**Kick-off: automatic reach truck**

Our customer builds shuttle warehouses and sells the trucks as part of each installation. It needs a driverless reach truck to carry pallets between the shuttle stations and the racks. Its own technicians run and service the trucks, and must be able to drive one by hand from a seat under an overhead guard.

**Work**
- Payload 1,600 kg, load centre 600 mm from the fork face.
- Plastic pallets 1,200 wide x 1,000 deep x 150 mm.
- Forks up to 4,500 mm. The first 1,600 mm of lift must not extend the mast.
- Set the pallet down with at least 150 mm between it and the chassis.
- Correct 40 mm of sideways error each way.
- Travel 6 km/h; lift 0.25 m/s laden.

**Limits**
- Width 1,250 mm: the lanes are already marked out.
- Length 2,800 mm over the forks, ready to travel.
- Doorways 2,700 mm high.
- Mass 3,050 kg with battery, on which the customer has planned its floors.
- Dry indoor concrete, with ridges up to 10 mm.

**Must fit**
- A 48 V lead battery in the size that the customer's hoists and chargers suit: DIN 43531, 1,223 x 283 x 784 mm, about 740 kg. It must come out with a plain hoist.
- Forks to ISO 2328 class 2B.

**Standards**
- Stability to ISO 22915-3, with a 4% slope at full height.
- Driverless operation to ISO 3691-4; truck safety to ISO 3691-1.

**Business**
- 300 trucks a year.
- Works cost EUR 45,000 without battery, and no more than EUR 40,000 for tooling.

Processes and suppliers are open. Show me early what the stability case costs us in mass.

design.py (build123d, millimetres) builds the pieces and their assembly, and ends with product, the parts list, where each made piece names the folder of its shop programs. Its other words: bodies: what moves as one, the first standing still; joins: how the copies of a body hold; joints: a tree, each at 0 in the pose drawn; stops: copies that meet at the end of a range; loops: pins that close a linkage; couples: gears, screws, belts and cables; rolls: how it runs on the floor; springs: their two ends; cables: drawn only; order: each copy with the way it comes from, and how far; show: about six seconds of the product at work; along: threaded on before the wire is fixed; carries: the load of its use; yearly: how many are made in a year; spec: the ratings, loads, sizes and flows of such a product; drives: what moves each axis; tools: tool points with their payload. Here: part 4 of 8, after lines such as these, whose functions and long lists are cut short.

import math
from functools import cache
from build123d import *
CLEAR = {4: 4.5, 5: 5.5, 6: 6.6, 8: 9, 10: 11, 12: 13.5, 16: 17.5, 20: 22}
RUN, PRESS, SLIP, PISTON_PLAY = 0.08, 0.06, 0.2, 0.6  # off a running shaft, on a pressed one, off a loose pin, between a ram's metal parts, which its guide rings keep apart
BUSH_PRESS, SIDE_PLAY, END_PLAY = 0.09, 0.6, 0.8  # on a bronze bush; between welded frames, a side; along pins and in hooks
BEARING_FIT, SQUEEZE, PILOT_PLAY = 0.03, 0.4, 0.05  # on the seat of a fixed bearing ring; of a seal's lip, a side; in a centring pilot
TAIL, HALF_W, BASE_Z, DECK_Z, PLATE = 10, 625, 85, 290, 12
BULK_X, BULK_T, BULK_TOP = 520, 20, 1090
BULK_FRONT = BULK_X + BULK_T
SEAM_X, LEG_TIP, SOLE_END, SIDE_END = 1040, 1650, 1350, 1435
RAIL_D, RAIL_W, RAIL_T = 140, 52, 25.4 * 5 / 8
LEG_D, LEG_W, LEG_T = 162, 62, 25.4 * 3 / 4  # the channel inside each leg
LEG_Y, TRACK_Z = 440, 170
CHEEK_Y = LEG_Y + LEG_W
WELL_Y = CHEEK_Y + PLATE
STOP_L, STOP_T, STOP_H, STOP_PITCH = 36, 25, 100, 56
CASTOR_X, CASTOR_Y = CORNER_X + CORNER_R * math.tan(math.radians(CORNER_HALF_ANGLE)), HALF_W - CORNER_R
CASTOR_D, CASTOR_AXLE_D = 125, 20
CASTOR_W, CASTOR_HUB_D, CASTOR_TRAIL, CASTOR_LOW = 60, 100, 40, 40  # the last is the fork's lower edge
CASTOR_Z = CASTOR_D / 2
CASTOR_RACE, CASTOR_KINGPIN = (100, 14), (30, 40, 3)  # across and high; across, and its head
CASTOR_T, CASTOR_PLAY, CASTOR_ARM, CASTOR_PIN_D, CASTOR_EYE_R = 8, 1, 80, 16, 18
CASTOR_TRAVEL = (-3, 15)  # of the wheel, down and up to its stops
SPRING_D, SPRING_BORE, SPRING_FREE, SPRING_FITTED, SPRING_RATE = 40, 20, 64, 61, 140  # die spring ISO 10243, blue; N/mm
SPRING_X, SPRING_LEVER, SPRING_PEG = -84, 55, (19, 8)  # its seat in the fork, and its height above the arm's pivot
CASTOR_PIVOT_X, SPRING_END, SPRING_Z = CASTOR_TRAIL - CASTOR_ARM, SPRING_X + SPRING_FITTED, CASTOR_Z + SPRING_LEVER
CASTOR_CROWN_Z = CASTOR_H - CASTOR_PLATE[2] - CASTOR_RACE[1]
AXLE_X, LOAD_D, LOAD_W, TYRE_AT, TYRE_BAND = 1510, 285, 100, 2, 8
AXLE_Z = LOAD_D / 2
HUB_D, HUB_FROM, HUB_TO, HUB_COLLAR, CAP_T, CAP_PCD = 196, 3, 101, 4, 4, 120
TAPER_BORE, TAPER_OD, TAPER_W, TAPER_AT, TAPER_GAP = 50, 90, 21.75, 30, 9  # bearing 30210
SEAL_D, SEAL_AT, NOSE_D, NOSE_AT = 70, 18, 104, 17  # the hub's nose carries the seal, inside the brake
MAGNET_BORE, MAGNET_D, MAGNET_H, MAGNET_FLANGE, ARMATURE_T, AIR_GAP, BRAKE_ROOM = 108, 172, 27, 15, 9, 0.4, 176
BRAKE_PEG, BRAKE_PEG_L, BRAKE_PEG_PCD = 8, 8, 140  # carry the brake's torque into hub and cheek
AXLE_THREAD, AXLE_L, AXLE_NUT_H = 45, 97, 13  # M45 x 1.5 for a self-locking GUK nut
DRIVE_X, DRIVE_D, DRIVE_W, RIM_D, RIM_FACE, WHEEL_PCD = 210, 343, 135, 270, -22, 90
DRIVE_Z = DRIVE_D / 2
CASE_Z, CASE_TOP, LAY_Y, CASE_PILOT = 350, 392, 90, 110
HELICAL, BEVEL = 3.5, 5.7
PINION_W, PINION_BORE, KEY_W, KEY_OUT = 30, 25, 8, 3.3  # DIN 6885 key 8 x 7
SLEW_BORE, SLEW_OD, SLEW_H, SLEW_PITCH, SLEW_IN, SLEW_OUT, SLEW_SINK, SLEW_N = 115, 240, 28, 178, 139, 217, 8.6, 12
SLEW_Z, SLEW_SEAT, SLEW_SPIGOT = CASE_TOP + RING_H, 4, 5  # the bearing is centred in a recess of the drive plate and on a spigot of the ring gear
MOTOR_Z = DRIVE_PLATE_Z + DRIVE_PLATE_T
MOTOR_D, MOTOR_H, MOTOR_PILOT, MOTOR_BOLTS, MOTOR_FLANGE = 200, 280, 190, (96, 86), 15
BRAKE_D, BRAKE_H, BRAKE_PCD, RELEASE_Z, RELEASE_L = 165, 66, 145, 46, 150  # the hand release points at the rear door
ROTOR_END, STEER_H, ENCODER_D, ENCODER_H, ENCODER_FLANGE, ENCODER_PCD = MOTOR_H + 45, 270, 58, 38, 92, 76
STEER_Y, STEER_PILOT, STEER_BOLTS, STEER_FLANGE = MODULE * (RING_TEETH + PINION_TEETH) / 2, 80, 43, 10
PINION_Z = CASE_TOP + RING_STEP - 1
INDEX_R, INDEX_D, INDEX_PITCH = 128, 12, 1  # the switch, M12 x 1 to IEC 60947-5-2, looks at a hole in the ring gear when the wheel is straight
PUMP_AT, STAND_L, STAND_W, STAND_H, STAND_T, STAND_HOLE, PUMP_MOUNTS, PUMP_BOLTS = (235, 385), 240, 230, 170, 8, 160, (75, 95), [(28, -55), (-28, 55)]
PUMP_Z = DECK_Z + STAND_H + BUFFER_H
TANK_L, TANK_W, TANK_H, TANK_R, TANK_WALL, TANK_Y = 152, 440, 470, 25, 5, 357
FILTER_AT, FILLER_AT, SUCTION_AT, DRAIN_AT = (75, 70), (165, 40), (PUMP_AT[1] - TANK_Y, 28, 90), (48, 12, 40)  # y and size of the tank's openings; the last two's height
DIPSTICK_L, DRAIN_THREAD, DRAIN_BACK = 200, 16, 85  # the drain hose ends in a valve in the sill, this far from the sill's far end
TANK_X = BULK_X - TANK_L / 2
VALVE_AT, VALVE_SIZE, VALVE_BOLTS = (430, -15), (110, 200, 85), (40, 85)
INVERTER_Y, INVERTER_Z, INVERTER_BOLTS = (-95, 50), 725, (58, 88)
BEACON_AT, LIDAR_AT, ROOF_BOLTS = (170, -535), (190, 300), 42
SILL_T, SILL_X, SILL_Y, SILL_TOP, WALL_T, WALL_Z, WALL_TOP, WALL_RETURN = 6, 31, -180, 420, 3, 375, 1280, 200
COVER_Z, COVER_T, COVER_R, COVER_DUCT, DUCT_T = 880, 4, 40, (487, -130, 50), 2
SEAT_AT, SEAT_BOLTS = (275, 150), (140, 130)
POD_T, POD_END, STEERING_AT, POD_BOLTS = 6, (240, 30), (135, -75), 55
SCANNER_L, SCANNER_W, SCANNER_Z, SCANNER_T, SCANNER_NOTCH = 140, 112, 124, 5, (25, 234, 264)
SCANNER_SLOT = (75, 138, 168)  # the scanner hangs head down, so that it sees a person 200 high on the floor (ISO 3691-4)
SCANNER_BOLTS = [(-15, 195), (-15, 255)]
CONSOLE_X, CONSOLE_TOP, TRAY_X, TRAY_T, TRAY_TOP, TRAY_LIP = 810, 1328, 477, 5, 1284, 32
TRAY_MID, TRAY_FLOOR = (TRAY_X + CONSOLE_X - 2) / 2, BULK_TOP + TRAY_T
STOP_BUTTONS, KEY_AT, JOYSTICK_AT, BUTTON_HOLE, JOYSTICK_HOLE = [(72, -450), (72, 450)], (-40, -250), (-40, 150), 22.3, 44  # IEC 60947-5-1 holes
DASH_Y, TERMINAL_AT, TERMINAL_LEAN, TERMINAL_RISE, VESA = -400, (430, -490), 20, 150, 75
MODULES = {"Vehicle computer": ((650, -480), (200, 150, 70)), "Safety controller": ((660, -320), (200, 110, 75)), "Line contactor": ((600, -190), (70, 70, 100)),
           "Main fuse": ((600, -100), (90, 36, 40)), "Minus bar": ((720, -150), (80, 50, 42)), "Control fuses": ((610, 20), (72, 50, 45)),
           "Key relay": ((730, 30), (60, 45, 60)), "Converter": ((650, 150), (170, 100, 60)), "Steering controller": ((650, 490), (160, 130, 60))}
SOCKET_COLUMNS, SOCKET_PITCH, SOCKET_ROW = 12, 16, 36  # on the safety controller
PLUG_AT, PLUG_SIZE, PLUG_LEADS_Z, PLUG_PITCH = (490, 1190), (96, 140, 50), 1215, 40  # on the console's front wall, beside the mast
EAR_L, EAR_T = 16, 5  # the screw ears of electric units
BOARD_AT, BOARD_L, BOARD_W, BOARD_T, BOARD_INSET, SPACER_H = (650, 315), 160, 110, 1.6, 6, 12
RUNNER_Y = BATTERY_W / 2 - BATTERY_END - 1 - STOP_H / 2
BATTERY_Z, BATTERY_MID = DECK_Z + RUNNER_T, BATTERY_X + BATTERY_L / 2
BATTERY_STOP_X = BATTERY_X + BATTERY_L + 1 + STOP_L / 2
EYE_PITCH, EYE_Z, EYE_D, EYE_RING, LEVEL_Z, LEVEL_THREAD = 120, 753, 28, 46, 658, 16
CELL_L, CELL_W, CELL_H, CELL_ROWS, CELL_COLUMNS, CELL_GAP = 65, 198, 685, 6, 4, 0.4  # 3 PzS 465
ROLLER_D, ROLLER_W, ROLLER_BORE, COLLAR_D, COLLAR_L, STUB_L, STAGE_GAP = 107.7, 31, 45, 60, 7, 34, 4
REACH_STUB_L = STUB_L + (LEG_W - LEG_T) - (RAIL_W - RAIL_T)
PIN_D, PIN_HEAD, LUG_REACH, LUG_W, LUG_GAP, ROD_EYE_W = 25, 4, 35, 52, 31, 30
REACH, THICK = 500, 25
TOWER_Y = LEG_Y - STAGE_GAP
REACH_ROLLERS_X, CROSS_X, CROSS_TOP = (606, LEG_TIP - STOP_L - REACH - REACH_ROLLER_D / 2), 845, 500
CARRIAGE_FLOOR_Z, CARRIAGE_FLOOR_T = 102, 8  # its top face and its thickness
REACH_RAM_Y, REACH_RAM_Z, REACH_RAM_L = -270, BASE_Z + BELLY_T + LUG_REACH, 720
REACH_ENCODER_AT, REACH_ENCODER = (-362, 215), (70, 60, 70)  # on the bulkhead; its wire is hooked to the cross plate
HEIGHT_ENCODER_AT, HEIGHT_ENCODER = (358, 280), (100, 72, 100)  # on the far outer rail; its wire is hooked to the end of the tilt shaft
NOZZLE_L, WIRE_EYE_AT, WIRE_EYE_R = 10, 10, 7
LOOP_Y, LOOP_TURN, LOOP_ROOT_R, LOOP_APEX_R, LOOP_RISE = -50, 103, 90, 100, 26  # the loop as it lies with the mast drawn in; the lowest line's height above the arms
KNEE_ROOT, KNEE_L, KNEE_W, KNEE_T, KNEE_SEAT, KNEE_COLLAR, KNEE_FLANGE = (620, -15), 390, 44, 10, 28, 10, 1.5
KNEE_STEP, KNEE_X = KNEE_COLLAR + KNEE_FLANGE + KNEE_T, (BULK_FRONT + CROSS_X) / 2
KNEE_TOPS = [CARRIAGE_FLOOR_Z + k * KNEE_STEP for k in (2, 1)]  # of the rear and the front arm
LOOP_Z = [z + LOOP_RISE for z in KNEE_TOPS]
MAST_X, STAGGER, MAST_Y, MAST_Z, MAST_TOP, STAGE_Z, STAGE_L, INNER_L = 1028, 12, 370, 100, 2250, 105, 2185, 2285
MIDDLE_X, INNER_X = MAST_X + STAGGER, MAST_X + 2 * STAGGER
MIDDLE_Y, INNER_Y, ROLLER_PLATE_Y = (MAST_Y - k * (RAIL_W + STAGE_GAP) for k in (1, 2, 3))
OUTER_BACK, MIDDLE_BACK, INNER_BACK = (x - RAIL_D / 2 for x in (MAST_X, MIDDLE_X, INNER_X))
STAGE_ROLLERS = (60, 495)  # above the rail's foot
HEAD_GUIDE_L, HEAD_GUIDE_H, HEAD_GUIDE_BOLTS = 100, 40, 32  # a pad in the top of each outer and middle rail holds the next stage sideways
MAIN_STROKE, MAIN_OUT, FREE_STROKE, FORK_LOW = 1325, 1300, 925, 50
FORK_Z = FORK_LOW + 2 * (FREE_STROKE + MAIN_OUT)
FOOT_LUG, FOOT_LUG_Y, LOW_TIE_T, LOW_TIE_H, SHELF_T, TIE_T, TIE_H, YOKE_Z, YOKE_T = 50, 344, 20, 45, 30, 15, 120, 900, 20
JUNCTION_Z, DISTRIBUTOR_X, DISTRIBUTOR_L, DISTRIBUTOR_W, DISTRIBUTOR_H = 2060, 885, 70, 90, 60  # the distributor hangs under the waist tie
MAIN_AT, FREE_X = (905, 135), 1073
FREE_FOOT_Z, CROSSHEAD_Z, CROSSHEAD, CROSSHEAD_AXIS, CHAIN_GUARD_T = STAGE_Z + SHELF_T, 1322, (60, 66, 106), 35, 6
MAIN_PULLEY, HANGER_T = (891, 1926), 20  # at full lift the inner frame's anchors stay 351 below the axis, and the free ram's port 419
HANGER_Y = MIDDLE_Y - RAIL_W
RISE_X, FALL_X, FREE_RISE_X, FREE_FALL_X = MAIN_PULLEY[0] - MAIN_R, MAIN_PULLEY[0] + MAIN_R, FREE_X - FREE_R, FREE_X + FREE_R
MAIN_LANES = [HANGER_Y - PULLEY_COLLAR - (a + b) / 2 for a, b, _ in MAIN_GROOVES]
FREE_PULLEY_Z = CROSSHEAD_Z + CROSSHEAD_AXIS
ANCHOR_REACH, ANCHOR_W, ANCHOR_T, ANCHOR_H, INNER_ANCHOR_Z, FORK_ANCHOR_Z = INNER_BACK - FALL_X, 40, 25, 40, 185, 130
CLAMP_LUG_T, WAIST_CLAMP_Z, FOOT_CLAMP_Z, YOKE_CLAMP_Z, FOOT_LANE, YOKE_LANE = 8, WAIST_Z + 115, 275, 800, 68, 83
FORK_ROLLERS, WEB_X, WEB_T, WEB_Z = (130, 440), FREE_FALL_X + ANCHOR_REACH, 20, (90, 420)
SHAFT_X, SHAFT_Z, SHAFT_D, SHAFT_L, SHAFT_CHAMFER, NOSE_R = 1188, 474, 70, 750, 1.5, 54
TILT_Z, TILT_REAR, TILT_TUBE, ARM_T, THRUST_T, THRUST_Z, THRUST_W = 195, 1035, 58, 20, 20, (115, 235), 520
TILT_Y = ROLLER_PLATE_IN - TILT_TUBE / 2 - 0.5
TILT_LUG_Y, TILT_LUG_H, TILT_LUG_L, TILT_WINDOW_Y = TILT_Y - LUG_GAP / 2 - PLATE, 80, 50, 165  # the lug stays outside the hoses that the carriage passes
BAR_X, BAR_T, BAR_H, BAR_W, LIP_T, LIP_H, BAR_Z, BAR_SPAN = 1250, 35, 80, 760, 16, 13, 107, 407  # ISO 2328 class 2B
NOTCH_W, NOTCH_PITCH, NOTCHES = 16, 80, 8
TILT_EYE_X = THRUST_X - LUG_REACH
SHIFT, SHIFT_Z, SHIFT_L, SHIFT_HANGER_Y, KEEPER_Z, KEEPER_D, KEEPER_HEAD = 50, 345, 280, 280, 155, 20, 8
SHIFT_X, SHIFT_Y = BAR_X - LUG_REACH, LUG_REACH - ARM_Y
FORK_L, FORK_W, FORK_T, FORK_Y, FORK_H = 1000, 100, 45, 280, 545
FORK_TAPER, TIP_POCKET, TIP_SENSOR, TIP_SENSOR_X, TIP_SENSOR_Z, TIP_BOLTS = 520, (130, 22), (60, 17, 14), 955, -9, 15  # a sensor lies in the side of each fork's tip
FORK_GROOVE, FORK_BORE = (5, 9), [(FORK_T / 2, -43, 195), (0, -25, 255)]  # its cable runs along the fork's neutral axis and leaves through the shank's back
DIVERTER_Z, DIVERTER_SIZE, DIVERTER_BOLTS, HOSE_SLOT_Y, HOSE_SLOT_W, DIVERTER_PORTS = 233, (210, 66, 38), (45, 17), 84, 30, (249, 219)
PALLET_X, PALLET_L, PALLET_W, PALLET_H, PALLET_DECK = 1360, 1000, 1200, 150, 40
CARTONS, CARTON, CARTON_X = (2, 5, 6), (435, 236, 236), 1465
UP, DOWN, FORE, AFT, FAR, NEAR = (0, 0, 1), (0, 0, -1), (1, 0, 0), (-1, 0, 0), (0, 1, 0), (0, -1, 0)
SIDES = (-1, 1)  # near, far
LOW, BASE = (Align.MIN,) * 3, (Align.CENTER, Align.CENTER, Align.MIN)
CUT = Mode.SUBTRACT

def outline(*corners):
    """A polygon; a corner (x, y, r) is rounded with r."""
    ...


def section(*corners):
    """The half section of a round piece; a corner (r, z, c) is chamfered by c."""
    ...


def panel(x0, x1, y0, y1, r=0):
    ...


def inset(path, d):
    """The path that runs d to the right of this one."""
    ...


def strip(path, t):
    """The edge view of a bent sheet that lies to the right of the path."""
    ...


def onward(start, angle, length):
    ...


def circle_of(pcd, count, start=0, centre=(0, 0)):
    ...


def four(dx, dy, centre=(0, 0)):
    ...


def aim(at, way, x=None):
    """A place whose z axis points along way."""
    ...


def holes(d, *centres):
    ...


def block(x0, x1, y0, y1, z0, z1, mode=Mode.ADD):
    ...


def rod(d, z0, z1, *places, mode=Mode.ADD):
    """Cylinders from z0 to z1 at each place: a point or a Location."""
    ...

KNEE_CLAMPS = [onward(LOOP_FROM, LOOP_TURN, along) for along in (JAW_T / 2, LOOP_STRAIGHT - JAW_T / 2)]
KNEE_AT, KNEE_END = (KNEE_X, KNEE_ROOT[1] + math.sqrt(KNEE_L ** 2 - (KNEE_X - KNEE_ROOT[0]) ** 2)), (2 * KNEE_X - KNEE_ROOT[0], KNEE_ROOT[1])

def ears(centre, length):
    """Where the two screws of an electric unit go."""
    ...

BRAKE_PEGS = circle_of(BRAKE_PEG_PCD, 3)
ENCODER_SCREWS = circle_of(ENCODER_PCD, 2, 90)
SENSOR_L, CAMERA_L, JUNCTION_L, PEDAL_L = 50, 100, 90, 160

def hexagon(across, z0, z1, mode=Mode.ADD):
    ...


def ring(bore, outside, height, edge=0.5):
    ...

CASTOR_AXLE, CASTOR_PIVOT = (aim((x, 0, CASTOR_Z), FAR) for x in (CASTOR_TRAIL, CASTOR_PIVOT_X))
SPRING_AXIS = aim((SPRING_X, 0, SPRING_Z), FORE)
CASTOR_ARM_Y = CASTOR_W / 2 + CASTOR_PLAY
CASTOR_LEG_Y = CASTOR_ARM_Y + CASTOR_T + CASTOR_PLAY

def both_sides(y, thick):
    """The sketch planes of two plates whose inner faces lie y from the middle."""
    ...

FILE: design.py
@cache
def make_castor_fork():
    """The axle's ends stand in a slot of each leg; the slots' ends are the wheel's stops."""
    nose, tail, half = SPRING_X - CASTOR_T, CASTOR_TRAIL + CASTOR_Z - CASTOR_LOW, CASTOR_LEG_Y + CASTOR_T
    chin, r = SPRING_Z - SPRING_D / 2 - CASTOR_T, CASTOR_AXLE_D / 2
    with BuildPart() as fork:
        with BuildSketch(*both_sides(CASTOR_LEG_Y, CASTOR_T)):
            add(outline((nose, CASTOR_CROWN_Z), (nose, chin), (CASTOR_PIVOT_X - CASTOR_T, CASTOR_LOW, 20), (tail, CASTOR_LOW, 20), (tail, CASTOR_CROWN_Z)))
            with Locations((CASTOR_TRAIL, CASTOR_Z)):
                add(panel(-r - 2, r + 2, CASTOR_TRAVEL[0] - r, CASTOR_TRAVEL[1] + r, r), mode=CUT)
        extrude(amount=CASTOR_T)
        block(nose, tail, -half, half, CASTOR_CROWN_Z - CASTOR_T, CASTOR_CROWN_Z)
        rod(CASTOR_RACE[0], CASTOR_CROWN_Z - CASTOR_T, CASTOR_CROWN_Z)
        rod(CASTOR_KINGPIN[0], CASTOR_CROWN_Z - CASTOR_T, CASTOR_CROWN_Z, mode=CUT)
        block(nose, SPRING_X, -half, half, chin, CASTOR_CROWN_Z)
        rod(SPRING_PEG[0], 0, SPRING_PEG[1], SPRING_AXIS)
        rod(CASTOR_PIN_D - RUN, -half, half, CASTOR_PIVOT)
    return fork.part


@cache
def make_castor_arm():
    """A bell crank: as the wheel rises, the bridge between its cheeks presses the spring."""
    front, rear, half = CASTOR_PIVOT_X - CASTOR_EYE_R, CASTOR_TRAIL + CASTOR_EYE_R, CASTOR_LEG_Y + CASTOR_T
    low, high, top = CASTOR_Z - CASTOR_EYE_R, CASTOR_Z + CASTOR_EYE_R, SPRING_Z + SPRING_D / 2
    with BuildPart() as arm:
        with BuildSketch(*both_sides(CASTOR_ARM_Y, CASTOR_T)):
            add(outline((front, low, 16), (rear, low, 16), (rear, high, 16), (SPRING_END + CASTOR_T, top), (SPRING_END, top), (front, high, 16)))
            holes(CASTOR_PIN_D, (CASTOR_PIVOT_X, CASTOR_Z))
        extrude(amount=CASTOR_T)
        block(SPRING_END, SPRING_END + CASTOR_T, -CASTOR_ARM_Y, CASTOR_ARM_Y, top - SPRING_D, top)
        rod(SPRING_PEG[0], SPRING_FITTED - SPRING_PEG[1], SPRING_FITTED, SPRING_AXIS)
        rod(CASTOR_AXLE_D, -half, half, CASTOR_AXLE)
    return arm.part


@cache
def make_castor_spring():
    return ring(SPRING_BORE, SPRING_D, SPRING_FITTED)


@cache
def make_castor_hub():
    bore, w = (CASTOR_AXLE_D + RUN) / 2, CASTOR_W / 2
    with BuildPart() as hub:
        revolve(section(*tread_seat(CASTOR_HUB_D / 2, -w, w, 0), (bore, w, 1), (bore, -w, 1)), Axis.Z)
    return hub.part


@cache
def make_castor_tyre():
    w = CASTOR_W / 2
    with BuildPart() as tyre:
        revolve(section(*tread_seat(CASTOR_HUB_D / 2, -w, w, 0), (CASTOR_Z, w, 3), (CASTOR_Z, -w, 3)), Axis.Z)
    return tyre.part


# ---- Load wheel
@cache
def make_taper_cup():
    with BuildPart() as cup:
        revolve(section((36.8, 0), (TAPER_OD / 2, 0, 1), (TAPER_OD / 2, 17), (41.7, 17)), Axis.Z)
    return cup.part


@cache
def make_taper_cone():
    """The row of rollers is drawn as one cone."""
    with BuildPart() as cone:
        revolve(section((TAPER_BORE / 2, 1.75), (37.25, 1.75), (41.65, 17), (34, 19), (34, TAPER_W), (TAPER_BORE / 2, TAPER_W, 1)), Axis.Z)
    return cone.part


@cache
def make_hub_seal():
    with BuildPart() as seal:
        revolve(section((SEAL_D / 2 + 1, 0), (TAPER_OD / 2 + SQUEEZE, 0), (TAPER_OD / 2 + SQUEEZE, 10), (43, 10), (43, 2), (38, 2), (38, 8), (SEAL_D / 2 - SQUEEZE, 7)), Axis.Z)
    return seal.part


@cache
def make_axle_nut():
    with BuildPart() as part:
        add(ring(AXLE_THREAD, 65, AXLE_NUT_H))
        with PolarLocations(32.5, 4):
            Box(5, 6, AXLE_NUT_H, align=BASE, mode=CUT)
    return part.part


def tread_seat(r, z0, z1, middle=LOAD_W / 2):
    """The face that a tread is cast on, with a rib that keys it."""
    return [(r, z0), (r, middle - 15), (r + 3, middle - 15), (r + 3, middle + 15), (r, middle + 15), (r, z1)]


@cache
def make_load_tyre():
    with BuildPart() as tyre:
        revolve(section(*tread_seat(HUB_D / 2 + TYRE_BAND, 0, LOAD_W), (AXLE_Z, LOAD_W, 4), (AXLE_Z, 0, 4)), Axis.Z)
    return tyre.part


@cache
def make_tyre_band():
    bore, low, high = (HUB_D - RUN) / 2, HUB_FROM + HUB_COLLAR - TYRE_AT, HUB_TO - TYRE_AT
    with BuildPart() as band:
        revolve(section(*tread_seat(HUB_D / 2 + TYRE_BAND, low, high), (bore, high, 1), (bore, low, 1)), Axis.Z)
    return band.part


@cache
def make_leg_brake_magnet():
    with BuildPart() as magnet:
        revolve(section(((SEAL_D - RUN) / 2, 0, 0.5), (MAGNET_D / 2, 0, 0.5), (MAGNET_D / 2, MAGNET_H, 0.5), (MAGNET_BORE / 2, MAGNET_H, 0.5), (MAGNET_BORE / 2, MAGNET_FLANGE),
                        ((SEAL_D - RUN) / 2, MAGNET_FLANGE, 0.5)), Axis.Z)
        rod(BRAKE_PEG, -BRAKE_PEG_L, 0, BRAKE_PEGS[0])
    return magnet.part


@cache
def make_leg_brake_armature():
    """Floats on its three pegs in the hub, so that the magnet can draw it across the air gap."""
    with BuildPart() as armature:
        add(ring(MAGNET_BORE, MAGNET_D, ARMATURE_T))
        rod(BRAKE_PEG, -BRAKE_PEG_L, 0, *BRAKE_PEGS)
    return armature.part


# ---- Drive unit; the gearbox's gears are drawn at their pitch faces
WHEEL_AXIS = aim((0, 0, DRIVE_Z), FAR)
PINION_R, CROWN_R, CROWN_Y, GEAR_Z, SHAFT_END = LAY_Y / (1 + HELICAL), 85, 105, (357, 375), 385


@cache
def make_gearbox_housing():
    with BuildPart() as case:
        rod(176, CASE_Z, CASE_TOP)
        rod(154, CASE_Z, CASE_TOP, (0, LAY_Y))
        rod(CASE_PILOT - PILOT_PLAY, CASE_TOP, CASE_TOP + 8)
        extrude(Plane.XY.offset(DRIVE_Z) * panel(-50, 50, 72, 140, 15), CASE_Z - DRIVE_Z)
        rod(196, 72, 142, WHEEL_AXIS)
        rod(116, 0, 72, WHEEL_AXIS)
        rod(2 * CROWN_R + 8, 76, 128, WHEEL_AXIS, mode=CUT)
        rod(60 + RUN, 0, 76, WHEEL_AXIS, mode=CUT)
        rod(40 + RUN, 128, 137, WHEEL_AXIS, mode=CUT)
        rod(2 * (LAY_Y - PINION_R) + 3, GEAR_Z[0] - 0.1, GEAR_Z[1] + 0.1, (0, LAY_Y), mode=CUT)
        rod(2 * PINION_R + 3, GEAR_Z[0] - 0.1, GEAR_Z[1] + 0.1, mode=CUT)
        rod(25 + RUN, DRIVE_Z + CROWN_R, SHAFT_END + 1, (0, LAY_Y), mode=CUT)
        rod(36 + RUN, GEAR_Z[1], CASE_TOP + 8, mode=CUT)
        rod(8, CASE_TOP - 15, CASE_TOP, *circle_of(SLEW_IN, SLEW_N), mode=CUT)
    return case.part

@cache
def make_gearbox_input():
    with BuildPart() as shaft:
        rod(2 * PINION_R - 0.4, *GEAR_Z)
        rod(36, GEAR_Z[1], SLEW_Z)
        rod(22, SHAFT_END - 1, SLEW_Z, mode=CUT)
        block(0, 13.8, -3, 3, SHAFT_END, SLEW_Z, CUT)
    return shaft.part


@cache
def make_gearbox_layshaft():
    heel, r = DRIVE_Z + CROWN_R, CROWN_R / BEVEL - 0.3
    with BuildPart() as shaft:
        revolve(section((0, heel - 20), (r - 20 / BEVEL, heel - 20), (r, heel), (12.5, heel), (12.5, SHAFT_END), (0, SHAFT_END)), Axis.Z)
        rod(2 * (LAY_Y - PINION_R), *GEAR_Z)
    return shaft.part


@cache
def make_gearbox_output():
    with BuildPart() as shaft:
        revolve(section((0, RIM_FACE - 12), (25, RIM_FACE - 12, 1), (25, RIM_FACE), (65, RIM_FACE), (65, -2), (30, -2), (30, 76.1), (36, 76.1), (36, CROWN_Y), (CROWN_R - 20, CROWN_Y),
                        (CROWN_R - 20, CROWN_Y - 20 / BEVEL), (CROWN_R, CROWN_Y), (CROWN_R, 120), (30, 127.9), (20, 127.9), (20, 136), (0, 136)), Axis.Z)
        rod(16, RIM_FACE, -2, *circle_of(WHEEL_PCD, 5), mode=CUT)
    return shaft.part


@cache
def make_drive_rim():
    r, half = RIM_D / 2, DRIVE_W / 2
    with BuildPart() as rim:
        revolve(section((25.05, RIM_FACE - 12), (r - 12, RIM_FACE - 12, 8), (r - 12, -half), *tread_seat(r, -half, half, 0), (r - 12, half), (r - 12, RIM_FACE, 8), (25.05, RIM_FACE, 1)), Axis.Z)
        rod(CLEAR[16], RIM_FACE - 12, RIM_FACE, *circle_of(WHEEL_PCD, 5), mode=CUT)
    return rim.part


@cache
def make_drive_tyre():
    with BuildPart() as tyre:
        revolve(section(*tread_seat(RIM_D / 2, -DRIVE_W / 2, DRIVE_W / 2, 0), (DRIVE_Z, DRIVE_W / 2, 6), (DRIVE_Z, -DRIVE_W / 2, 6)), Axis.Z)
    return tyre.part


def race(r):
    """The slewing bearing's crossed rollers, drawn as one ridge."""
    return [(r, 0), (r, SLEW_H / 2 - 7), (r + 7, SLEW_H / 2), (r, SLEW_H / 2 + 7), (r, SLEW_H)]


@cache
def make_slew_outer_ring():
    with BuildPart() as part:
        revolve(section(*race(SLEW_PITCH / 2 + 0.05), (SLEW_OD / 2, SLEW_H, 1), (SLEW_OD / 2, 0, 1)), Axis.Z)
        rod(CLEAR[8], 0, SLEW_H, *circle_of(SLEW_OUT, SLEW_N, 15), mode=CUT)
        rod(14, 0, SLEW_SINK, *circle_of(SLEW_OUT, SLEW_N, 15), mode=CUT)
    return part.part


@cache
def make_slew_inner_ring():
    with BuildPart() as part:
        revolve(section(*race(SLEW_PITCH / 2 - 0.05), (SLEW_BORE / 2, SLEW_H, 1), (SLEW_BORE / 2, 0, 1)), Axis.Z)
        rod(CLEAR[8], 0, SLEW_H, *circle_of(SLEW_IN, SLEW_N), mode=CUT)
        rod(14, SLEW_H - SLEW_SINK, SLEW_H, *circle_of(SLEW_IN, SLEW_N), mode=CUT)
    return part.part


def motor_case(d, height, flange_size, bolts, hole):
    """An upright motor: flange, stator with its terminal block, and a ventilated end bell."""
    extrude(panel(-flange_size[0] / 2, flange_size[0] / 2, -flange_size[1] / 2, flange_size[1] / 2, 12), MOTOR_FLANGE)
    rod(d, MOTOR_FLANGE, height - 70)
    rod(d + 8, height - 70, height)
    with Locations((0, 0, height - 56)), PolarLocations(d / 2 + 2, 20, 9):
        Box(16, 14, 42, align=BASE, mode=CUT)
    block(d / 2 - 10, d / 2 + 22, -35, 35, height - 130, height - 72)
    rod(hole, 0, MOTOR_FLANGE, *four(*bolts), mode=CUT)


FAN_D, FAN_Z = 160, (MOTOR_H - 64, MOTOR_H - 36)


@cache
def make_traction_stator():
    with BuildPart() as motor:
        motor_case(MOTOR_D, MOTOR_H, (215, 205), MOTOR_BOLTS, CLEAR[12])
        rod(MOTOR_PILOT - PILOT_PLAY, -8, 0)
        rod(121, 30, MOTOR_H - 30, mode=CUT)
        rod(FAN_D + 6, FAN_Z[0] - 3, MOTOR_H - 30, mode=CUT)  # air comes in above the flange, rises through the stator and leaves by the end bell
        rod(14, 30, FAN_Z[0], *circle_of(150, 8), mode=CUT)
        with Locations((0, 0, 30)), PolarLocations(80, 8):
            Box(50, 18, 22, align=BASE, mode=CUT)
        with Locations((0, 0, MOTOR_H - 56)), PolarLocations(88, 20, 9):
            Box(24, 14, 26, align=BASE, mode=CUT)
        rod(30 + RUN, -8, MOTOR_H, mode=CUT)
        rod(8, MOTOR_H - 18, MOTOR_H, *circle_of(BRAKE_PCD, 3, 90), mode=CUT)
    return motor.part


@cache
def make_traction_rotor():
    end, neck = SHAFT_END - MOTOR_Z, SLEW_Z - MOTOR_Z + 2
    with BuildPart() as rotor:
        revolve(section((0, end), (11, end, 1), (11, neck), (15, neck), (15, 30.1), (21, 30.1), (21, 55), (60, 55), (60, MOTOR_H - 75), (21, MOTOR_H - 75), (21, MOTOR_H - 30.1),
                        (15, MOTOR_H - 30.1), (15, ROTOR_END, 1), (0, ROTOR_END)), Axis.Z)
        with Locations((0, 0, FAN_Z[0])), PolarLocations(FAN_D / 4 + 9, 9):
            Box(FAN_D / 2 - 19, 3, FAN_Z[1] - FAN_Z[0], align=BASE)
        block(0, 13.5, -3, 3, end + 4, neck - 6)  # its two keys
        block(0, 18, -4, 4, MOTOR_H + 12, MOTOR_H + 40)
        rod(8, ROTOR_END - 16, ROTOR_END, mode=CUT)
    return rotor.part


@cache
def make_brake_body():
    with BuildPart() as brake:
        for low, high in ((0, 11), (22.2, 32), (32.5, BRAKE_H)):  # flange, armature, magnet with springs
            rod(BRAKE_D, low, high)
        rod(14, 0, BRAKE_H, *circle_of(BRAKE_PCD, 3, 90))
        with BuildSketch(Plane.XY.offset(RELEASE_Z)):  # the hand release's yoke, on a pivot at each side
            Circle(BRAKE_D / 2 + 8)
            holes(BRAKE_D + 4, (0, 0))
            add(panel(10, BRAKE_D, -BRAKE_D, BRAKE_D), mode=CUT)
        extrude(amount=8, both=True)
        rod(10, -BRAKE_D / 2 - 4, BRAKE_D / 2 + 4, aim((0, 0, RELEASE_Z), FAR))
        rod(10, BRAKE_D / 2 + 4, RELEASE_L, aim((0, 0, RELEASE_Z), AFT))
        rod(22, RELEASE_L - 30, RELEASE_L, aim((0, 0, RELEASE_Z), AFT))
        rod(56, 0, BRAKE_H, mode=CUT)
        rod(CLEAR[8], 0, BRAKE_H, *circle_of(BRAKE_PCD, 3, 90), mode=CUT)
        rod(5, BRAKE_H - 10, BRAKE_H, *ENCODER_SCREWS, mode=CUT)
    return brake.part


@cache
def make_brake_disc():
    with BuildPart() as disc:
        rod(124, 11.1, 22.1)
        rod(48, 11.1, 41)
        rod(30, 0, BRAKE_H, mode=CUT)
        block(0, 18.3, -KEY_W / 2, KEY_W / 2, 0, BRAKE_H, CUT)
    return disc.part


def encoder_case():
    revolve(section((0, 0), (ENCODER_FLANGE / 2, 0), (ENCODER_FLANGE / 2, EAR_T), (ENCODER_D / 2, EAR_T), (ENCODER_D / 2, ENCODER_H, 2), (0, ENCODER_H)), Axis.Z)
    rod(CLEAR[5], 0, EAR_T, *ENCODER_SCREWS, mode=CUT)


@cache
def make_travel_encoder():
    with BuildPart() as encoder:
        encoder_case()
        rod(12 + RUN, 0, 14, mode=CUT)
        rod(40, 14, 22, mode=CUT)
    return encoder.part


@cache
def make_travel_encoder_shaft():
    """Screwed into the end of the traction motor's shaft."""
    end = ROTOR_END - MOTOR_H - BRAKE_H
    with BuildPart() as shaft:
        revolve(section((0, end - 12), (4, end - 12, 0.6), (4, end), (6, end), (6, 14.1), (19, 14.1), (19, 21.9), (0, 21.9)), Axis.Z)
    return shaft.part


@cache
def make_steering_encoder():
    """On the steering motor's rotor, which is not drawn"""
    with BuildPart() as encoder:
        encoder_case()
    return encoder.part


STEER_NOSE = PINION_Z + PINION_W - MOTOR_Z


@cache
def make_steering_motor():
    with BuildPart() as motor:
        extrude(panel(-52, 52, -52, 52, 8), STEER_FLANGE)
        revolve(section((0, STEER_NOSE + 4), (28, STEER_NOSE + 4), (28, -10), (STEER_PILOT / 2 - 0.1, -10), (STEER_PILOT / 2 - 0.1, 0), (44, 0), (44, 110), (50, 110, 2), (50, STEER_H, 3),
                        (0, STEER_H)), Axis.Z)
        rod(5, STEER_H - 10, STEER_H, *ENCODER_SCREWS, mode=CUT)
        rod(32 + RUN, STEER_NOSE, 20, mode=CUT)
        rod(60, 20, 50.2, mode=CUT)
        rod(CLEAR[8], 0, STEER_FLANGE, *four(STEER_BOLTS, STEER_BOLTS), mode=CUT)
    return motor.part


@cache
def make_steering_shaft():
    r, low = PINION_BORE / 2, STEER_NOSE - PINION_W
    with BuildPart() as shaft:
        revolve(section((0, low - 4), (r, low - 4, 0.5), (r, low - 1.3), (23.9 / 2, low - 1.3), (23.9 / 2, low), (r, low), (r, STEER_NOSE), (16, STEER_NOSE), (16, 20.1), (29, 20.1), (29, 50.1), (0, 50.1)), Axis.Z)
        block(0, r + 3, -KEY_W / 2, KEY_W / 2, low + 3, STEER_NOSE - 2)
    return shaft.part


@cache
def make_index_switch():
    with BuildPart() as switch:
        rod(INDEX_D, SLEW_Z - MOTOR_Z, 22)
        hexagon(17, 0, 4)
    return switch.part


# ---- Hydraulics
PUMP_MOTOR_D, PUMP_MOTOR_H = 205, 340


@cache
def make_pump_motor():
    with BuildPart() as motor:
        motor_case(PUMP_MOTOR_D, PUMP_MOTOR_H, (210, 220), PUMP_MOUNTS, CLEAR[8])
        rod(80, 0, 8, mode=CUT)
        rod(24, 8, 36, mode=CUT)
        rod(10, 0, 18, *PUMP_BOLTS, mode=CUT)
    return motor.part


@cache
def make_gear_pump():
    with BuildPart() as pump:
        extrude(panel(-45, 45, -67, 67, 24), -12)
        extrude(Plane.XY.offset(-12) * panel(-45, 45, -42, 42, 14), -120)
        rod(80 - RUN, 0, 7)
        rod(24 - RUN, 7, 34)
        rod(32, 0, 12, aim((45, 0, DECK_Z + SUCTION_AT[2] - PUMP_Z), FORE), aim((0, -42, -90), NEAR))
        rod(CLEAR[10], -12, 0, *PUMP_BOLTS, mode=CUT)
    return pump.part


@cache
def make_return_filter():
    with BuildPart() as part:
        revolve(section((0, -200), (FILTER_AT[1] / 2, -200, 6), (FILTER_AT[1] / 2, 0), (48, 0), (48, 42), (40, 42), (40, 54, 5), (0, 54)), Axis.Z)
        rod(30, 0, 58, aim((0, 0, 22), NEAR))
    return part.part


@cache
def make_filler_cap():
    with BuildPart() as cap:
        revolve(section((0, -25), (FILLER_AT[1] / 2, -25, 2), (FILLER_AT[1] / 2, 0), (26, 0), (26, 20), (32, 20), (32, 45, 4), (0, 45)), Axis.Z)
        rod(6, -DIPSTICK_L, 0)
    return cap.part


@cache
def make_suction_strainer():
    r = SUCTION_AT[1] / 2
    with BuildPart() as part:
        revolve(section((0, -110), (r, -110, 2), (r, 0), (21, 0), (21, 6), (13, 6), (13, 22), (10, 22), (10, -100), (0, -100)), Axis.Z)
    return part.part


@cache
def make_drain_spigot():
    r = DRAIN_AT[1] / 2
    with BuildPart() as part:
        revolve(section((4, -14), (r, -14, 1), (r, 0), (10, 0), (10, 4), (r, 4), (r, 22, 1), (4, 22)), Axis.Z)
    return part.part


@cache
def make_drain_plug():
    with BuildPart() as part:
        hexagon(22, 0, 8)
        revolve(section((0, -28), (5, -28, 1), (5, -10), (DRAIN_THREAD / 2, -10, 1), (DRAIN_THREAD / 2, 8), (9, 8), (9, 18, 1), (0, 18)), Axis.Z)  # hose tail and screw cap
    return part.part


@cache
def make_valve_block():
    length, width, height = VALVE_SIZE
    with BuildPart() as valve:
        Box(length, width, height, align=BASE)
        rod(36, height, height + 45, *four(22, 22), (-22, -62), (-22, 62))  # solenoids
        rod(CLEAR[8], 0, height, *four(*VALVE_BOLTS), mode=CUT)
    return valve.part


@cache
def make_diverter_valve():
    width, height, depth = DIVERTER_SIZE
    with BuildPart() as valve:
        Box(width, height, depth, align=BASE)
        rod(30, 0, 35, *[aim((x, height / 2, depth / 2), FAR) for x in (-20, 20)])  # solenoids
        rod(CLEAR[8], 0, depth, *[(s * DIVERTER_BOLTS[0], DIVERTER_BOLTS[1]) for s in SIDES], mode=CUT)
    return valve.part


# bore, rod, tube, stroke, and closed length between pins
REACH_JACK, TILT_JACK, SHIFT_JACK = (50, 30, 60, REACH + 10, REACH_RAM_L - 5), (50, 28, TILT_TUBE, 30, 144), (50, 25, 60, 2 * SHIFT, SHIFT_L - SHIFT)
JACK_AXIS, JACK_NECK, JACK_BASE, JACK_PISTON = aim((0, 0, 0), FORE), 28, 8, 22


def jack_eye(x, way):
    rod(42, -ROD_EYE_W / 2, ROD_EYE_W / 2, aim((x, 0, 0), FAR))
    block(*sorted((x, x + way * JACK_NECK)), -ROD_EYE_W / 2, ROD_EYE_W / 2, -16, 16)
    rod(PIN_D, -ROD_EYE_W, ROD_EYE_W, aim((x, 0, 0), FAR), mode=CUT)


def jack_ports(jack):
    return [(JACK_NECK + 14, 0, jack[2] / 2 + 6), (jack[4] - JACK_NECK - 20, 0, jack[2] / 2 + 6)]


def jack_barrel(jack):
    bore, rod_d, tube, stroke, closed = jack
    front, bottom = closed - JACK_NECK - 4, JACK_NECK + JACK_BASE
    with BuildPart() as barrel:
        rod(tube, JACK_NECK, front, JACK_AXIS)
        rod(22, -14, 0, *jack_ports(jack))
        rod(bore, bottom, bottom + JACK_PISTON + stroke, JACK_AXIS, mode=CUT)
        rod(rod_d + RUN, bottom, front, JACK_AXIS, mode=CUT)
        jack_eye(0, 1)
    return barrel.part


def jack_rod(jack):
    bore, rod_d, _, _, closed = jack
    bottom = JACK_NECK + JACK_BASE
    with BuildPart() as bar:
        rod(bore - RUN, bottom, bottom + JACK_PISTON, JACK_AXIS)
        rod(rod_d, bottom, closed - JACK_NECK + 2, JACK_AXIS)
        jack_eye(closed, -1)
    return bar.part


@cache
def make_reach_barrel():
    return jack_barrel(REACH_JACK)


@cache
def make_reach_rod():
    return jack_rod(REACH_JACK)


@cache
def make_tilt_barrel():
    return jack_barrel(TILT_JACK)


@cache
def make_tilt_rod():
    return jack_rod(TILT_JACK)


@cache
def make_shift_barrel():
    return jack_barrel(SHIFT_JACK)


@cache
def make_shift_rod():
    return jack_rod(SHIFT_JACK)


# ---- Forks and load
FORK_BACK, BAR_TOP = BAR_X + BAR_T + SLIP, BAR_Z + BAR_SPAN
TIP_SEAT = aim((TIP_SENSOR_X, TIP_POCKET[1] - FORK_W / 2, TIP_SENSOR_Z), NEAR)
TIP_HOLES = [(s * TIP_BOLTS, 0) for s in SIDES]
FORK_AXIS = [(FORK_T + FORK_L - TIP_POCKET[0] + 5, TIP_SENSOR_Z), (FORK_T + FORK_L - FORK_TAPER, -FORK_T / 2), (FORK_T / 2, -FORK_T / 2, 35), FORK_BORE[0][::2]]
FORK_OUTLET = aim(FORK_BORE[0], tuple((Vector(FORK_BORE[1]) - Vector(FORK_BORE[0])).normalized()))


@cache
def make_fork():
    tip, hook = FORK_T + FORK_L, -LIP_T - END_PLAY
    with BuildPart() as fork:
        with BuildSketch(Plane.XZ):
            add(outline((0, -FORK_T, 50), (tip - FORK_TAPER, -FORK_T), (tip, -14), (tip, -4), (tip - 15, 0), (FORK_T, 0, 20), (FORK_T, FORK_H, 10), (0, FORK_H)))
            add(outline((0, FORK_H), (-33, FORK_H, 8), (-33, BAR_TOP - LIP_H + 1), (hook, BAR_TOP - LIP_H + 1), (hook, BAR_TOP), (0, BAR_TOP)))
            add(outline((0, BAR_Z - 28), (-33, BAR_Z - 28, 8), (-33, BAR_Z + LIP_H - 1), (hook, BAR_Z + LIP_H - 1), (hook, BAR_Z - 1.5), (0, BAR_Z - 1.5)))
        extrude(amount=FORK_W / 2, both=True)
        rod(NOTCH_W - 0.3, BAR_TOP, FORK_H, (-LIP_T / 2, 0), mode=CUT)
        block(tip - TIP_POCKET[0], tip, -FORK_W / 2, TIP_POCKET[1] - FORK_W / 2, -FORK_T, 0, CUT)
        rod(4, -10, 0, *[TIP_SEAT * Pos(p) for p in TIP_HOLES], mode=CUT)
        with BuildSketch(Plane.XZ.offset(FORK_W / 2)):
            add(strip(inset(FORK_AXIS, -FORK_GROOVE[0] / 2), FORK_GROOVE[0]))
        extrude(amount=-FORK_GROOVE[1], mode=CUT)
        rod(8, -8, 90, FORK_OUTLET, mode=CUT)
    return fork.part


@cache
def make_tip_sensor():
    """Looks ahead along the pocket, under the deck of a pallet on the forks."""
    length, width, height = TIP_SENSOR
    with BuildPart() as sensor:
        extrude(panel(-length / 2, length / 2, -height / 2, height / 2, 1), width)
        rod(10, -1, 0, aim((length / 2, 0, width / 2), FORE), mode=CUT)
        rod(CLEAR[4], 0, width, *TIP_HOLES, mode=CUT)
    return sensor.part


@cache
def make_fork_latch():
    with BuildPart() as latch:
        rod(NOTCH_W - 0.5, BAR_TOP - LIP_H + 1 - FORK_H, 0)
        block(-22, 8, -9, 9, 0, 10)
    return latch.part


@cache
def make_pallet():
    """Three runners lie across the forks."""
    with BuildPart() as pallet:
        extrude(Plane.XY.offset(PALLET_DECK) * panel(0, PALLET_L, -PALLET_W / 2, PALLET_W / 2, 40), -PALLET_H)
        for x in (150, 575):
            block(x, x + 275, -PALLET_W, PALLET_W, -PALLET_H, 0, CUT)
        for y in (-450, 75):
            block(0, PALLET_L, y, y + 375, -85, 0, CUT)
    return pallet.part


@cache
def make_carton():
    with BuildPart() as carton:
        Box(CARTON[0] - 4, CARTON[1] - 4, CARTON[2], align=BASE)
        chamfer(carton.edges(), 4)
    return carton.part


@cache
def make_carton_stack():
    with BuildPart() as stack:
        for layer in range(CARTONS[2]):
            with Locations((0, 0, layer * CARTON[2])), GridLocations(CARTON[0], CARTON[1], *CARTONS[:2]):
                add(make_carton())
        Box(*[n * size - 14 for n, size in zip(CARTONS[:2], CARTON)], CARTONS[2] * CARTON[2] - 6, align=BASE)
    return stack.part


# ---- Electrics and controls
POLE_Y, POLE_H = 60, 24


@cache
def make_cell():
    with BuildPart() as cell:
        extrude(panel(-CELL_L / 2, CELL_L / 2, -CELL_W / 2, CELL_W / 2, 4), CELL_H)
        rod(30, CELL_H, CELL_H + POLE_H, *[(0, s * POLE_Y) for s in SIDES])
        rod(36, CELL_H, CELL_H + 14)  # filling plug
    return cell.part


def eared(length, width, height):
    """A case with a screw ear at each end."""
    extrude(panel(-length / 2, length / 2, -width / 2, width / 2, 4), height)
    extrude(panel(-length / 2 - EAR_L, length / 2 + EAR_L, -12, 12, 4), EAR_T)
    rod(CLEAR[5], 0, EAR_T, *ears((0, 0), length), mode=CUT)


def finned(name):
    length, width, height = MODULES[name][1]
    with BuildPart() as unit:
        eared(length, width, height)
        with Locations((0, 0, height - 12)), GridLocations(14, 1, int(length // 14) - 2, 1):
            Box(8, width, 12, align=BASE, mode=CUT)
    return unit.part


def with_terminals(name, d, count):
    length, width, height = MODULES[name][1]
    with BuildPart() as unit:
        eared(length, width, height - 12)
        rod(d, height - 12, height, *[((k + 0.5) * length / count - length / 2, 0) for k in range(count)])
    return unit.part


@cache
def make_vehicle_computer():
    return finned("Vehicle computer")


@cache
def make_converter():
    return finned("Converter")


SOCKETS = [((k - (SOCKET_COLUMNS - 1) / 2) * SOCKET_PITCH, s * SOCKET_ROW) for s in (1, -1) for k in range(SOCKET_COLUMNS)]


@cache
def make_safety_controller():
    length, width, height = MODULES["Safety controller"][1]
    with BuildPart() as unit:
        eared(length, width, height - 12)
        with Locations(*[(*p, height - 12) for p in SOCKETS]):
            Box(12, 20, 12, align=BASE)
    return unit.part


@cache
def make_key_relay():
    return with_terminals("Key relay", 10, 4)


@cache
def make_line_contactor():
    return with_terminals("Line contactor", 20, 2)


@cache
def make_main_fuse():
    return with_terminals("Main fuse", 20, 2)


@cache
def make_battery_plug():
    length, width, height = PLUG_SIZE
    with BuildPart() as plug:
        eared(length, width, height)
        block(4 - length / 2, length / 2 - 4, PLUG_LEADS_Z - PLUG_AT[1] - 20, PLUG_LEADS_Z - PLUG_AT[1] + 20, 0, 4, CUT)  # its leads leave at the back
        block(-length, length, -1, 1, height - 2, height, CUT)  # the battery's half pulls off downward
    return plug.part


@cache
def make_minus_bar():
    return with_terminals("Minus bar", 16, 4)


@cache
def make_control_fuses():
    return with_terminals("Control fuses", 10, 4)


@cache
def make_steering_controller():
    return with_terminals("Steering controller", 14, 5)


INVERTER_H = 65


@cache
def make_inverter():
    dx, dy = INVERTER_BOLTS
    with BuildPart() as unit:
        extrude(panel(-dx - 11, dx + 11, -dy - 12, dy + 12, 6), 10)
        extrude(panel(10 - dx, dx - 10, -dy - 12, dy + 12, 8), INVERTER_H)
        rod(18, INVERTER_H, INVERTER_H + 8, *[(x, 0) for x in (-30, 0, 30)])  # U, V, W
        block(-30, 30, -80, -55, INVERTER_H, INVERTER_H + 12)  # signal plug
        rod(CLEAR[8], 0, 10, *four(dx, dy), mode=CUT)
    return unit.part


@cache
def make_lift_distributor():
    with BuildPart() as unit:
        eared(DISTRIBUTOR_L, DISTRIBUTOR_W, DISTRIBUTOR_H)
    return unit.part


@cache
def make_distance_sensor():
    with BuildPart() as unit:
        eared(SENSOR_L, 30, 30)
        rod(16, 28, 30, *[(s * 11, 0) for s in SIDES], mode=CUT)  # its lenses look along z
    return unit.part


REACH_NOZZLE = Pos(0, 0, REACH_ENCODER[2])
HEIGHT_NOZZLE = aim((HEIGHT_ENCODER[0] / 2, HEIGHT_ENCODER_AT[0] - SHAFT_L / 2 - WIRE_EYE_AT, SHAFT_X - MAST_X - RAIL_D / 2), FORE)


def wire_encoder(size, nozzle):
    with BuildPart() as unit:
        eared(*size)
        rod(10, 0, NOZZLE_L, nozzle)
    return unit.part


@cache
def make_reach_encoder():
    return wire_encoder(REACH_ENCODER, REACH_NOZZLE)


@cache
def make_height_encoder():
    return wire_encoder(HEIGHT_ENCODER, HEIGHT_NOZZLE)


@cache
def make_pallet_camera():
    with BuildPart() as unit:
        eared(CAMERA_L, BAR_T - 2, 42)
        rod(22, -2, 0, *[aim((x, 1 - BAR_T / 2, 22), NEAR) for x in (-30, 30)], mode=CUT)
    return unit.part


@cache
def make_junction_box():
    with BuildPart() as unit:
        eared(JUNCTION_L, 50, 75)
    return unit.part


@cache
def make_pedal_unit():
    with BuildPart() as unit:
        eared(PEDAL_L, 110, 16)
        with BuildSketch(Plane.YZ):
            Polygon((50, 10), (-60, 85), (-66, 76), (30, 10), align=None)
        extrude(amount=70, both=True)
        block(-10, 10, -70, 55, 16, 90, CUT)
    return unit.part


def roof_unit():
    extrude(panel(-14, 14, -ROOF_BOLTS - 8, ROOF_BOLTS + 8, 6), EAR_T)
    rod(CLEAR[5], 0, EAR_T, *[(0, s * ROOF_BOLTS) for s in SIDES], mode=CUT)


@cache
def make_beacon():
    with BuildPart() as lamp:
        extrude(panel(-60, 60, -34, 34, 33), 85)
        fillet(lamp.edges().group_by(Axis.Z)[-1], 22)
        roof_unit()
    return lamp.part


@cache
def make_navigation_lidar():
    with BuildPart() as lidar:
        revolve(section((0, 0), (35, 0), (35, 55), (30, 55), (33, 88), (35, 88), (35, 100, 3), (0, 100)), Axis.Z)
        roof_unit()
    return lidar.part


@cache
def make_tail_scanner():
    half, (_, low, high) = SCANNER_W / 2, SCANNER_SLOT
    with BuildPart() as scanner:
        extrude(Plane.XY.offset(high) * panel(TAIL - SCANNER_L + 4, TAIL, -half, half, 8), DECK_Z - SCANNER_T - 10 - high)
        block(TAIL - 40, TAIL, 8 - half, half - 8, SCANNER_Z + 4, high)
        with Locations((TAIL - 88, 0, SCANNER_Z + 4)):
            Cone(44, 34, high - SCANNER_Z - 4, align=BASE)
        rod(6, -10, 0, *[aim((x, s * half, z), (0, s, 0)) for s in SIDES for x, z in SCANNER_BOLTS], mode=CUT)
    return scanner.part


SIDE_SCANNER_T = 58


def small_scanner():
    with BuildPart() as scanner:
        extrude(panel(-30, 30, -42, 15, 6), SIDE_SCANNER_T)
        rod(52, 15, 44, aim((0, 0, SIDE_SCANNER_T / 2), FAR))
        rod(CLEAR[6], 0, SIDE_SCANNER_T, *[(s * 18, -25) for s in SIDES], mode=CUT)
    return scanner.part


@cache
def make_side_scanner():
    return small_scanner()


@cache
def make_floor_scanner():
    return small_scanner()


@cache
def make_terminal():
    with BuildPart() as terminal:
        extrude(panel(-100, 100, -60, 60, 14), 48)
        fillet(terminal.edges().group_by(Axis.Z)[0], 10)
        block(-84, 84, -48, 48, 46, 48, CUT)  # screen
        rod(9, 60, 170, aim((55, 0, 24), NEAR))  # aerial
        rod(4, 0, 9, *four(VESA / 2, VESA / 2), mode=CUT)  # VESA 75
    return terminal.part


@cache
def make_stop_button():
    with BuildPart() as button:
        revolve(section((0, -50), (10, -50), (10, -16), (11, -16), (11, 0), (15, 0), (15, 14), (10, 14), (10, 20), (20, 20), (20, 34, 5), (0, 34)), Axis.Z)
    return button.part


@cache
def make_key_switch():
    with BuildPart() as switch:
        revolve(section((0, -50), (10, -50), (10, -16), (11, -16), (11, 0), (15, 0), (15, 12, 2), (0, 12)), Axis.Z)
        block(-10, 10, -1.5, 1.5, 12, 34)
    return switch.part


@cache
def make_joystick():
    r = JOYSTICK_HOLE / 2 - 1
    with BuildPart() as stick:
        revolve(section((0, -45), (r - 1, -45, 1), (r - 1, -16), (r, -16), (r, 0), (32, 0), (32, 6), (10, 28), (8, 44), (17, 54), (19, 92, 8), (0, 92)), Axis.Z)
    return stick.part


@cache
def make_level_lamp():
    with BuildPart() as lamp:
        revolve(section((0, -12), (LEVEL_THREAD / 2, -12, 1), (LEVEL_THREAD / 2, 0), (18, 0), (18, 5, 3), (0, 5)), Axis.Z)
    return lamp.part


POD_H = 34


@cache
def make_steering_sensor():
    with BuildPart() as pod:
        extrude(panel(-100, 100, -100, 100, 45), POD_H)
        fillet(pod.edges().group_by(Axis.Z)[-1], 24)
        rod(20 + RUN, 14, POD_H, mode=CUT)
        rod(40, 6, 14.2, mode=CUT)
        rod(CLEAR[5], 0, 10, *[(s * POD_BOLTS, 0) for s in SIDES], mode=CUT)
        rod(11, 10, POD_H, *[(s * POD_BOLTS, 0) for s in SIDES], mode=CUT)
    return pod.part


@cache
def make_hand_wheel():
    z = POD_H + 18
    with BuildPart() as wheel:
        revolve(section((0, 6.1), (19, 6.1), (19, 14.1), (10, 14.1), (10, POD_H + 2), (28, POD_H + 2), (28, z + 8, 4), (0, z + 8)), Axis.Z)
        with BuildSketch(Plane.XZ), Locations((85, z)):
            RectangleRounded(22, 22, 9)
        revolve(axis=Axis.Z)
        with Locations((0, 0, z)), PolarLocations(51, 3, 90):
            Box(56, 20, 3)
        with BuildSketch(Plane.XZ):
            add(outline((0, z + 2), (6, z + 2), (6, z + 16), (20, z + 16, 12), (20, z + 50, 16), (0, z + 50)))
        add(Pos(*onward((0, 0), 105, 85)) * revolve(axis=Axis.Z, mode=Mode.PRIVATE))  # spinner knob
    return wheel.part


@cache
def make_seat():
    """The driver faces the near side."""
    with BuildPart() as seat:
        with BuildSketch(Plane.YZ):
            add(outline((-215, 35, 20), (205, 35, 30), (238, 400, 300), (242, 640, 35), (165, 640, 35), (125, 330, 300), (120, 125, 30), (-90, 125, 300), (-215, 145, 40)))
        extrude(amount=190, both=True)
        fillet(seat.faces().filter_by(Axis.X).edges(), 16)
        for x in SIDES:
            block(x * SEAT_BOLTS[0] - 16, x * SEAT_BOLTS[0] + 16, -170, 170, 0, 40)  # slides
        rod(8, 0, 16, *four(*SEAT_BOLTS), mode=CUT)
    return seat.part


# ======== Where the pieces stand
def lengthwise(y, thick, s):
    """For a plate drawn in x and z, with its inner face y from the middle on side s."""
    return Pos(0, s * y + (thick if s > 0 else 0), 0) * Rot(90, 0, 0)


def across(x):
    """For a plate drawn in y and z, with its rear face at x."""
    return aim((x, 0, 0), FORE)


def outward(x, y, z, s):
    return aim((x, s * y, z), (0, s, 0))


def inward(x, y, z, s):
    return aim((x, s * y, z), (0, -s, 0))


def on(place, points, z):
    return [place * Pos(*p, z) for p in points]


def lugs(place):
    """The two lugs of a clevis whose pin lies along the place's z axis."""
    return [place * Pos(0, 0, s * (LUG_GAP + PLATE) / 2) for s in SIDES]


def clamp_seats(x, way, lane, row, z):
    """On a face at x that looks forward or back, near and far; the second line lies outside or inside the first."""
    return [aim((x, s * lane, z), (0, 0, -row * s * way), (0, row * s, 0)) for s in SIDES]


def mirrored_in_the_knee(x, y):
    return (2 * KNEE_X - x, y)


FLIP = Rot(180, 0, 0)
MIDDLE, INNER, RAM, FORKS = (Pos(0, 0, z) for z in (MAIN_OUT, 2 * MAIN_OUT, 2 * MAIN_OUT + FREE_STROKE, FORK_Z))

CASTORS = [Pos(CASTOR_X, s * CASTOR_Y, 0) for s in SIDES]
AXLES = [outward(AXLE_X, WELL_Y, AXLE_Z, s) for s in SIDES]
TAPERS = [at * place for at in AXLES for place in (Pos(0, 0, TAPER_AT + TAPER_W) * FLIP, Pos(0, 0, TAPER_AT + TAPER_W + TAPER_GAP))]
DRIVE = Pos(DRIVE_X, 0, 0)
WHEEL, MOTOR, STEERING = DRIVE * WHEEL_AXIS, Pos(DRIVE_X, 0, MOTOR_Z), Pos(DRIVE_X, STEER_Y, MOTOR_Z) * Rot(0, 0, 90)
PUMP, TANK, VALVE = Pos(*PUMP_AT, PUMP_Z), Pos(TANK_X, TANK_Y, DECK_Z), Pos(*VALVE_AT, MOTOR_Z)
FILTER, FILLER, SUCTION = TANK * Pos(0, FILTER_AT[0], TANK_H), TANK * Pos(0, FILLER_AT[0], TANK_H), TANK * aim((-TANK_L / 2, SUCTION_AT[0], SUCTION_AT[2]), AFT)
DRAIN = TANK * aim((-TANK_L / 2, DRAIN_AT[0], DRAIN_AT[2]), AFT)
INVERTERS = [aim((BULK_X, y, INVERTER_Z), AFT) for y in INVERTER_Y]
LID, BOARD, POD, SEAT = Pos(TRAY_MID, 0, TRAY_TOP), Pos(*BOARD_AT, TRAY_FLOOR), Pos(*STEERING_AT, WALL_TOP + POD_T), Pos(*SEAT_AT, COVER_Z)
BATTERY, PLUG = Pos(BATTERY_MID, 0, BATTERY_Z), aim((CONSOLE_X - 2, *PLUG_AT), FORE)
CELLS = [(BATTERY_MID + (i - (CELL_COLUMNS - 1) / 2) * (CELL_L + CELL_GAP), (-1) ** i * (j - (CELL_ROWS - 1) / 2) * (CELL_W + CELL_GAP)) for i in range(CELL_COLUMNS) for j in range(CELL_ROWS)]  # in series
LEG_STOPS = [inward(LEG_TIP - STOP_L / 2, CHEEK_Y - LEG_T, TRACK_Z, s) for s in SIDES] + [Pos(BATTERY_STOP_X, s * RUNNER_Y, BATTERY_Z) for s in SIDES]
STOP_HOLES = [(0, s * STOP_PITCH / 2) for s in SIDES]
ROLLERS = ([MIDDLE * outward(MAST_X, MIDDLE_Y, STAGE_Z + z, s) for s in SIDES for z in STAGE_ROLLERS] + [INNER * outward(MIDDLE_X, INNER_Y, STAGE_Z + z, s) for s in SIDES for z in STAGE_ROLLERS]
           + [FORKS * outward(INNER_X, ROLLER_PLATE_Y, z, s) for s in SIDES for z in FORK_ROLLERS])
REACH_ROLLERS = [outward(x, TOWER_Y, TRACK_Z, s) for s in SIDES for x in REACH_ROLLERS_X]
HEAD_GUIDES = [inward(x, y - RAIL_T, top - HEAD_GUIDE_H / 2, s) for x, y, top in ((MAST_X, MAST_Y, MAST_TOP), (MIDDLE_X, MIDDLE_Y, MAIN_OUT + STAGE_Z + STAGE_L)) for s in SIDES]
HEAD_GUIDE_HOLES = [(s * HEAD_GUIDE_BOLTS, 0) for s in SIDES]
PAD_SEATS = [at * Pos(0, 0, length) for places, length in ((ROLLERS, STUB_L), (REACH_ROLLERS, REACH_STUB_L), (HEAD_GUIDES, STUB_L)) for at in places]
WAIST_CLAMPS = clamp_seats(RISE_X - ANCHOR_REACH, 1, MAIN_LANES[2], 1, WAIST_CLAMP_Z)
FOOT_CLAMPS = clamp_seats(INNER_BACK, -1, MAIN_LANES[2], 1, 2 * MAIN_OUT + FOOT_CLAMP_Z)
CLAMPS = [WAIST_CLAMPS[0], FOOT_CLAMPS[0], *clamp_seats(INNER_BACK + TIE_T, 1, FOOT_LANE, -1, 2 * MAIN_OUT + FOOT_CLAMP_Z), *clamp_seats(INNER_BACK + TIE_T, 1, YOKE_LANE, 1, 2 * MAIN_OUT + YOKE_CLAMP_Z)]
WIDE_CLAMPS = [WAIST_CLAMPS[1], FOOT_CLAMPS[1]]
KNEE_PIVOTS = [Pos(*KNEE_ROOT, KNEE_TOPS[1]), Pos(*KNEE_AT, KNEE_TOPS[1]), Pos(*KNEE_END, CARRIAGE_FLOOR_Z)]
KNEE_POSTS = ([Pos(*p, KNEE_TOPS[0]) * Rot(0, 0, LOOP_TURN - 90) * Rot(90, 0, 0) for p in KNEE_CLAMPS]
              + [Pos(*mirrored_in_the_knee(*p), KNEE_TOPS[1]) * Rot(0, 0, 270 - LOOP_TURN) * Rot(90, 0, 0) for p in KNEE_CLAMPS])
TRANSITS = [aim((BULK_FRONT, LOOP_Y, LOOP_Z[0]), FORE), aim((CROSS_X, LOOP_Y, LOOP_Z[1]), AFT, NEAR)]
PULLEYS = [MIDDLE * inward(MAIN_PULLEY[0], HANGER_Y, MAIN_PULLEY[1], s) for s in SIDES] + [RAM * outward(FREE_X, CROSSHEAD[1] / 2, FREE_PULLEY_Z, s) for s in SIDES]
REACH_REAR = CROSS_X - LUG_REACH - REACH_RAM_L
# reach cylinder's rear and front, tilt cylinders' front, sideshift cylinder's rear and front; x points at the lugs' seat
CLEVISES = [aim((REACH_REAR, REACH_RAM_Y, REACH_RAM_Z), NEAR, DOWN), aim((CROSS_X - LUG_REACH, REACH_RAM_Y, REACH_RAM_Z), NEAR), *[FORKS * outward(TILT_EYE_X, TILT_Y, TILT_Z, s) for s in SIDES],
            FORKS * aim((SHIFT_X, SHIFT_Y, SHIFT_Z), UP, NEAR), FORKS * aim((SHIFT_X, SHIFT_Y + SHIFT_L, SHIFT_Z), DOWN)]
TILT_PINS = [FORKS * outward(TILT_REAR, TILT_LUG_Y, TILT_Z, s) for s in SIDES]
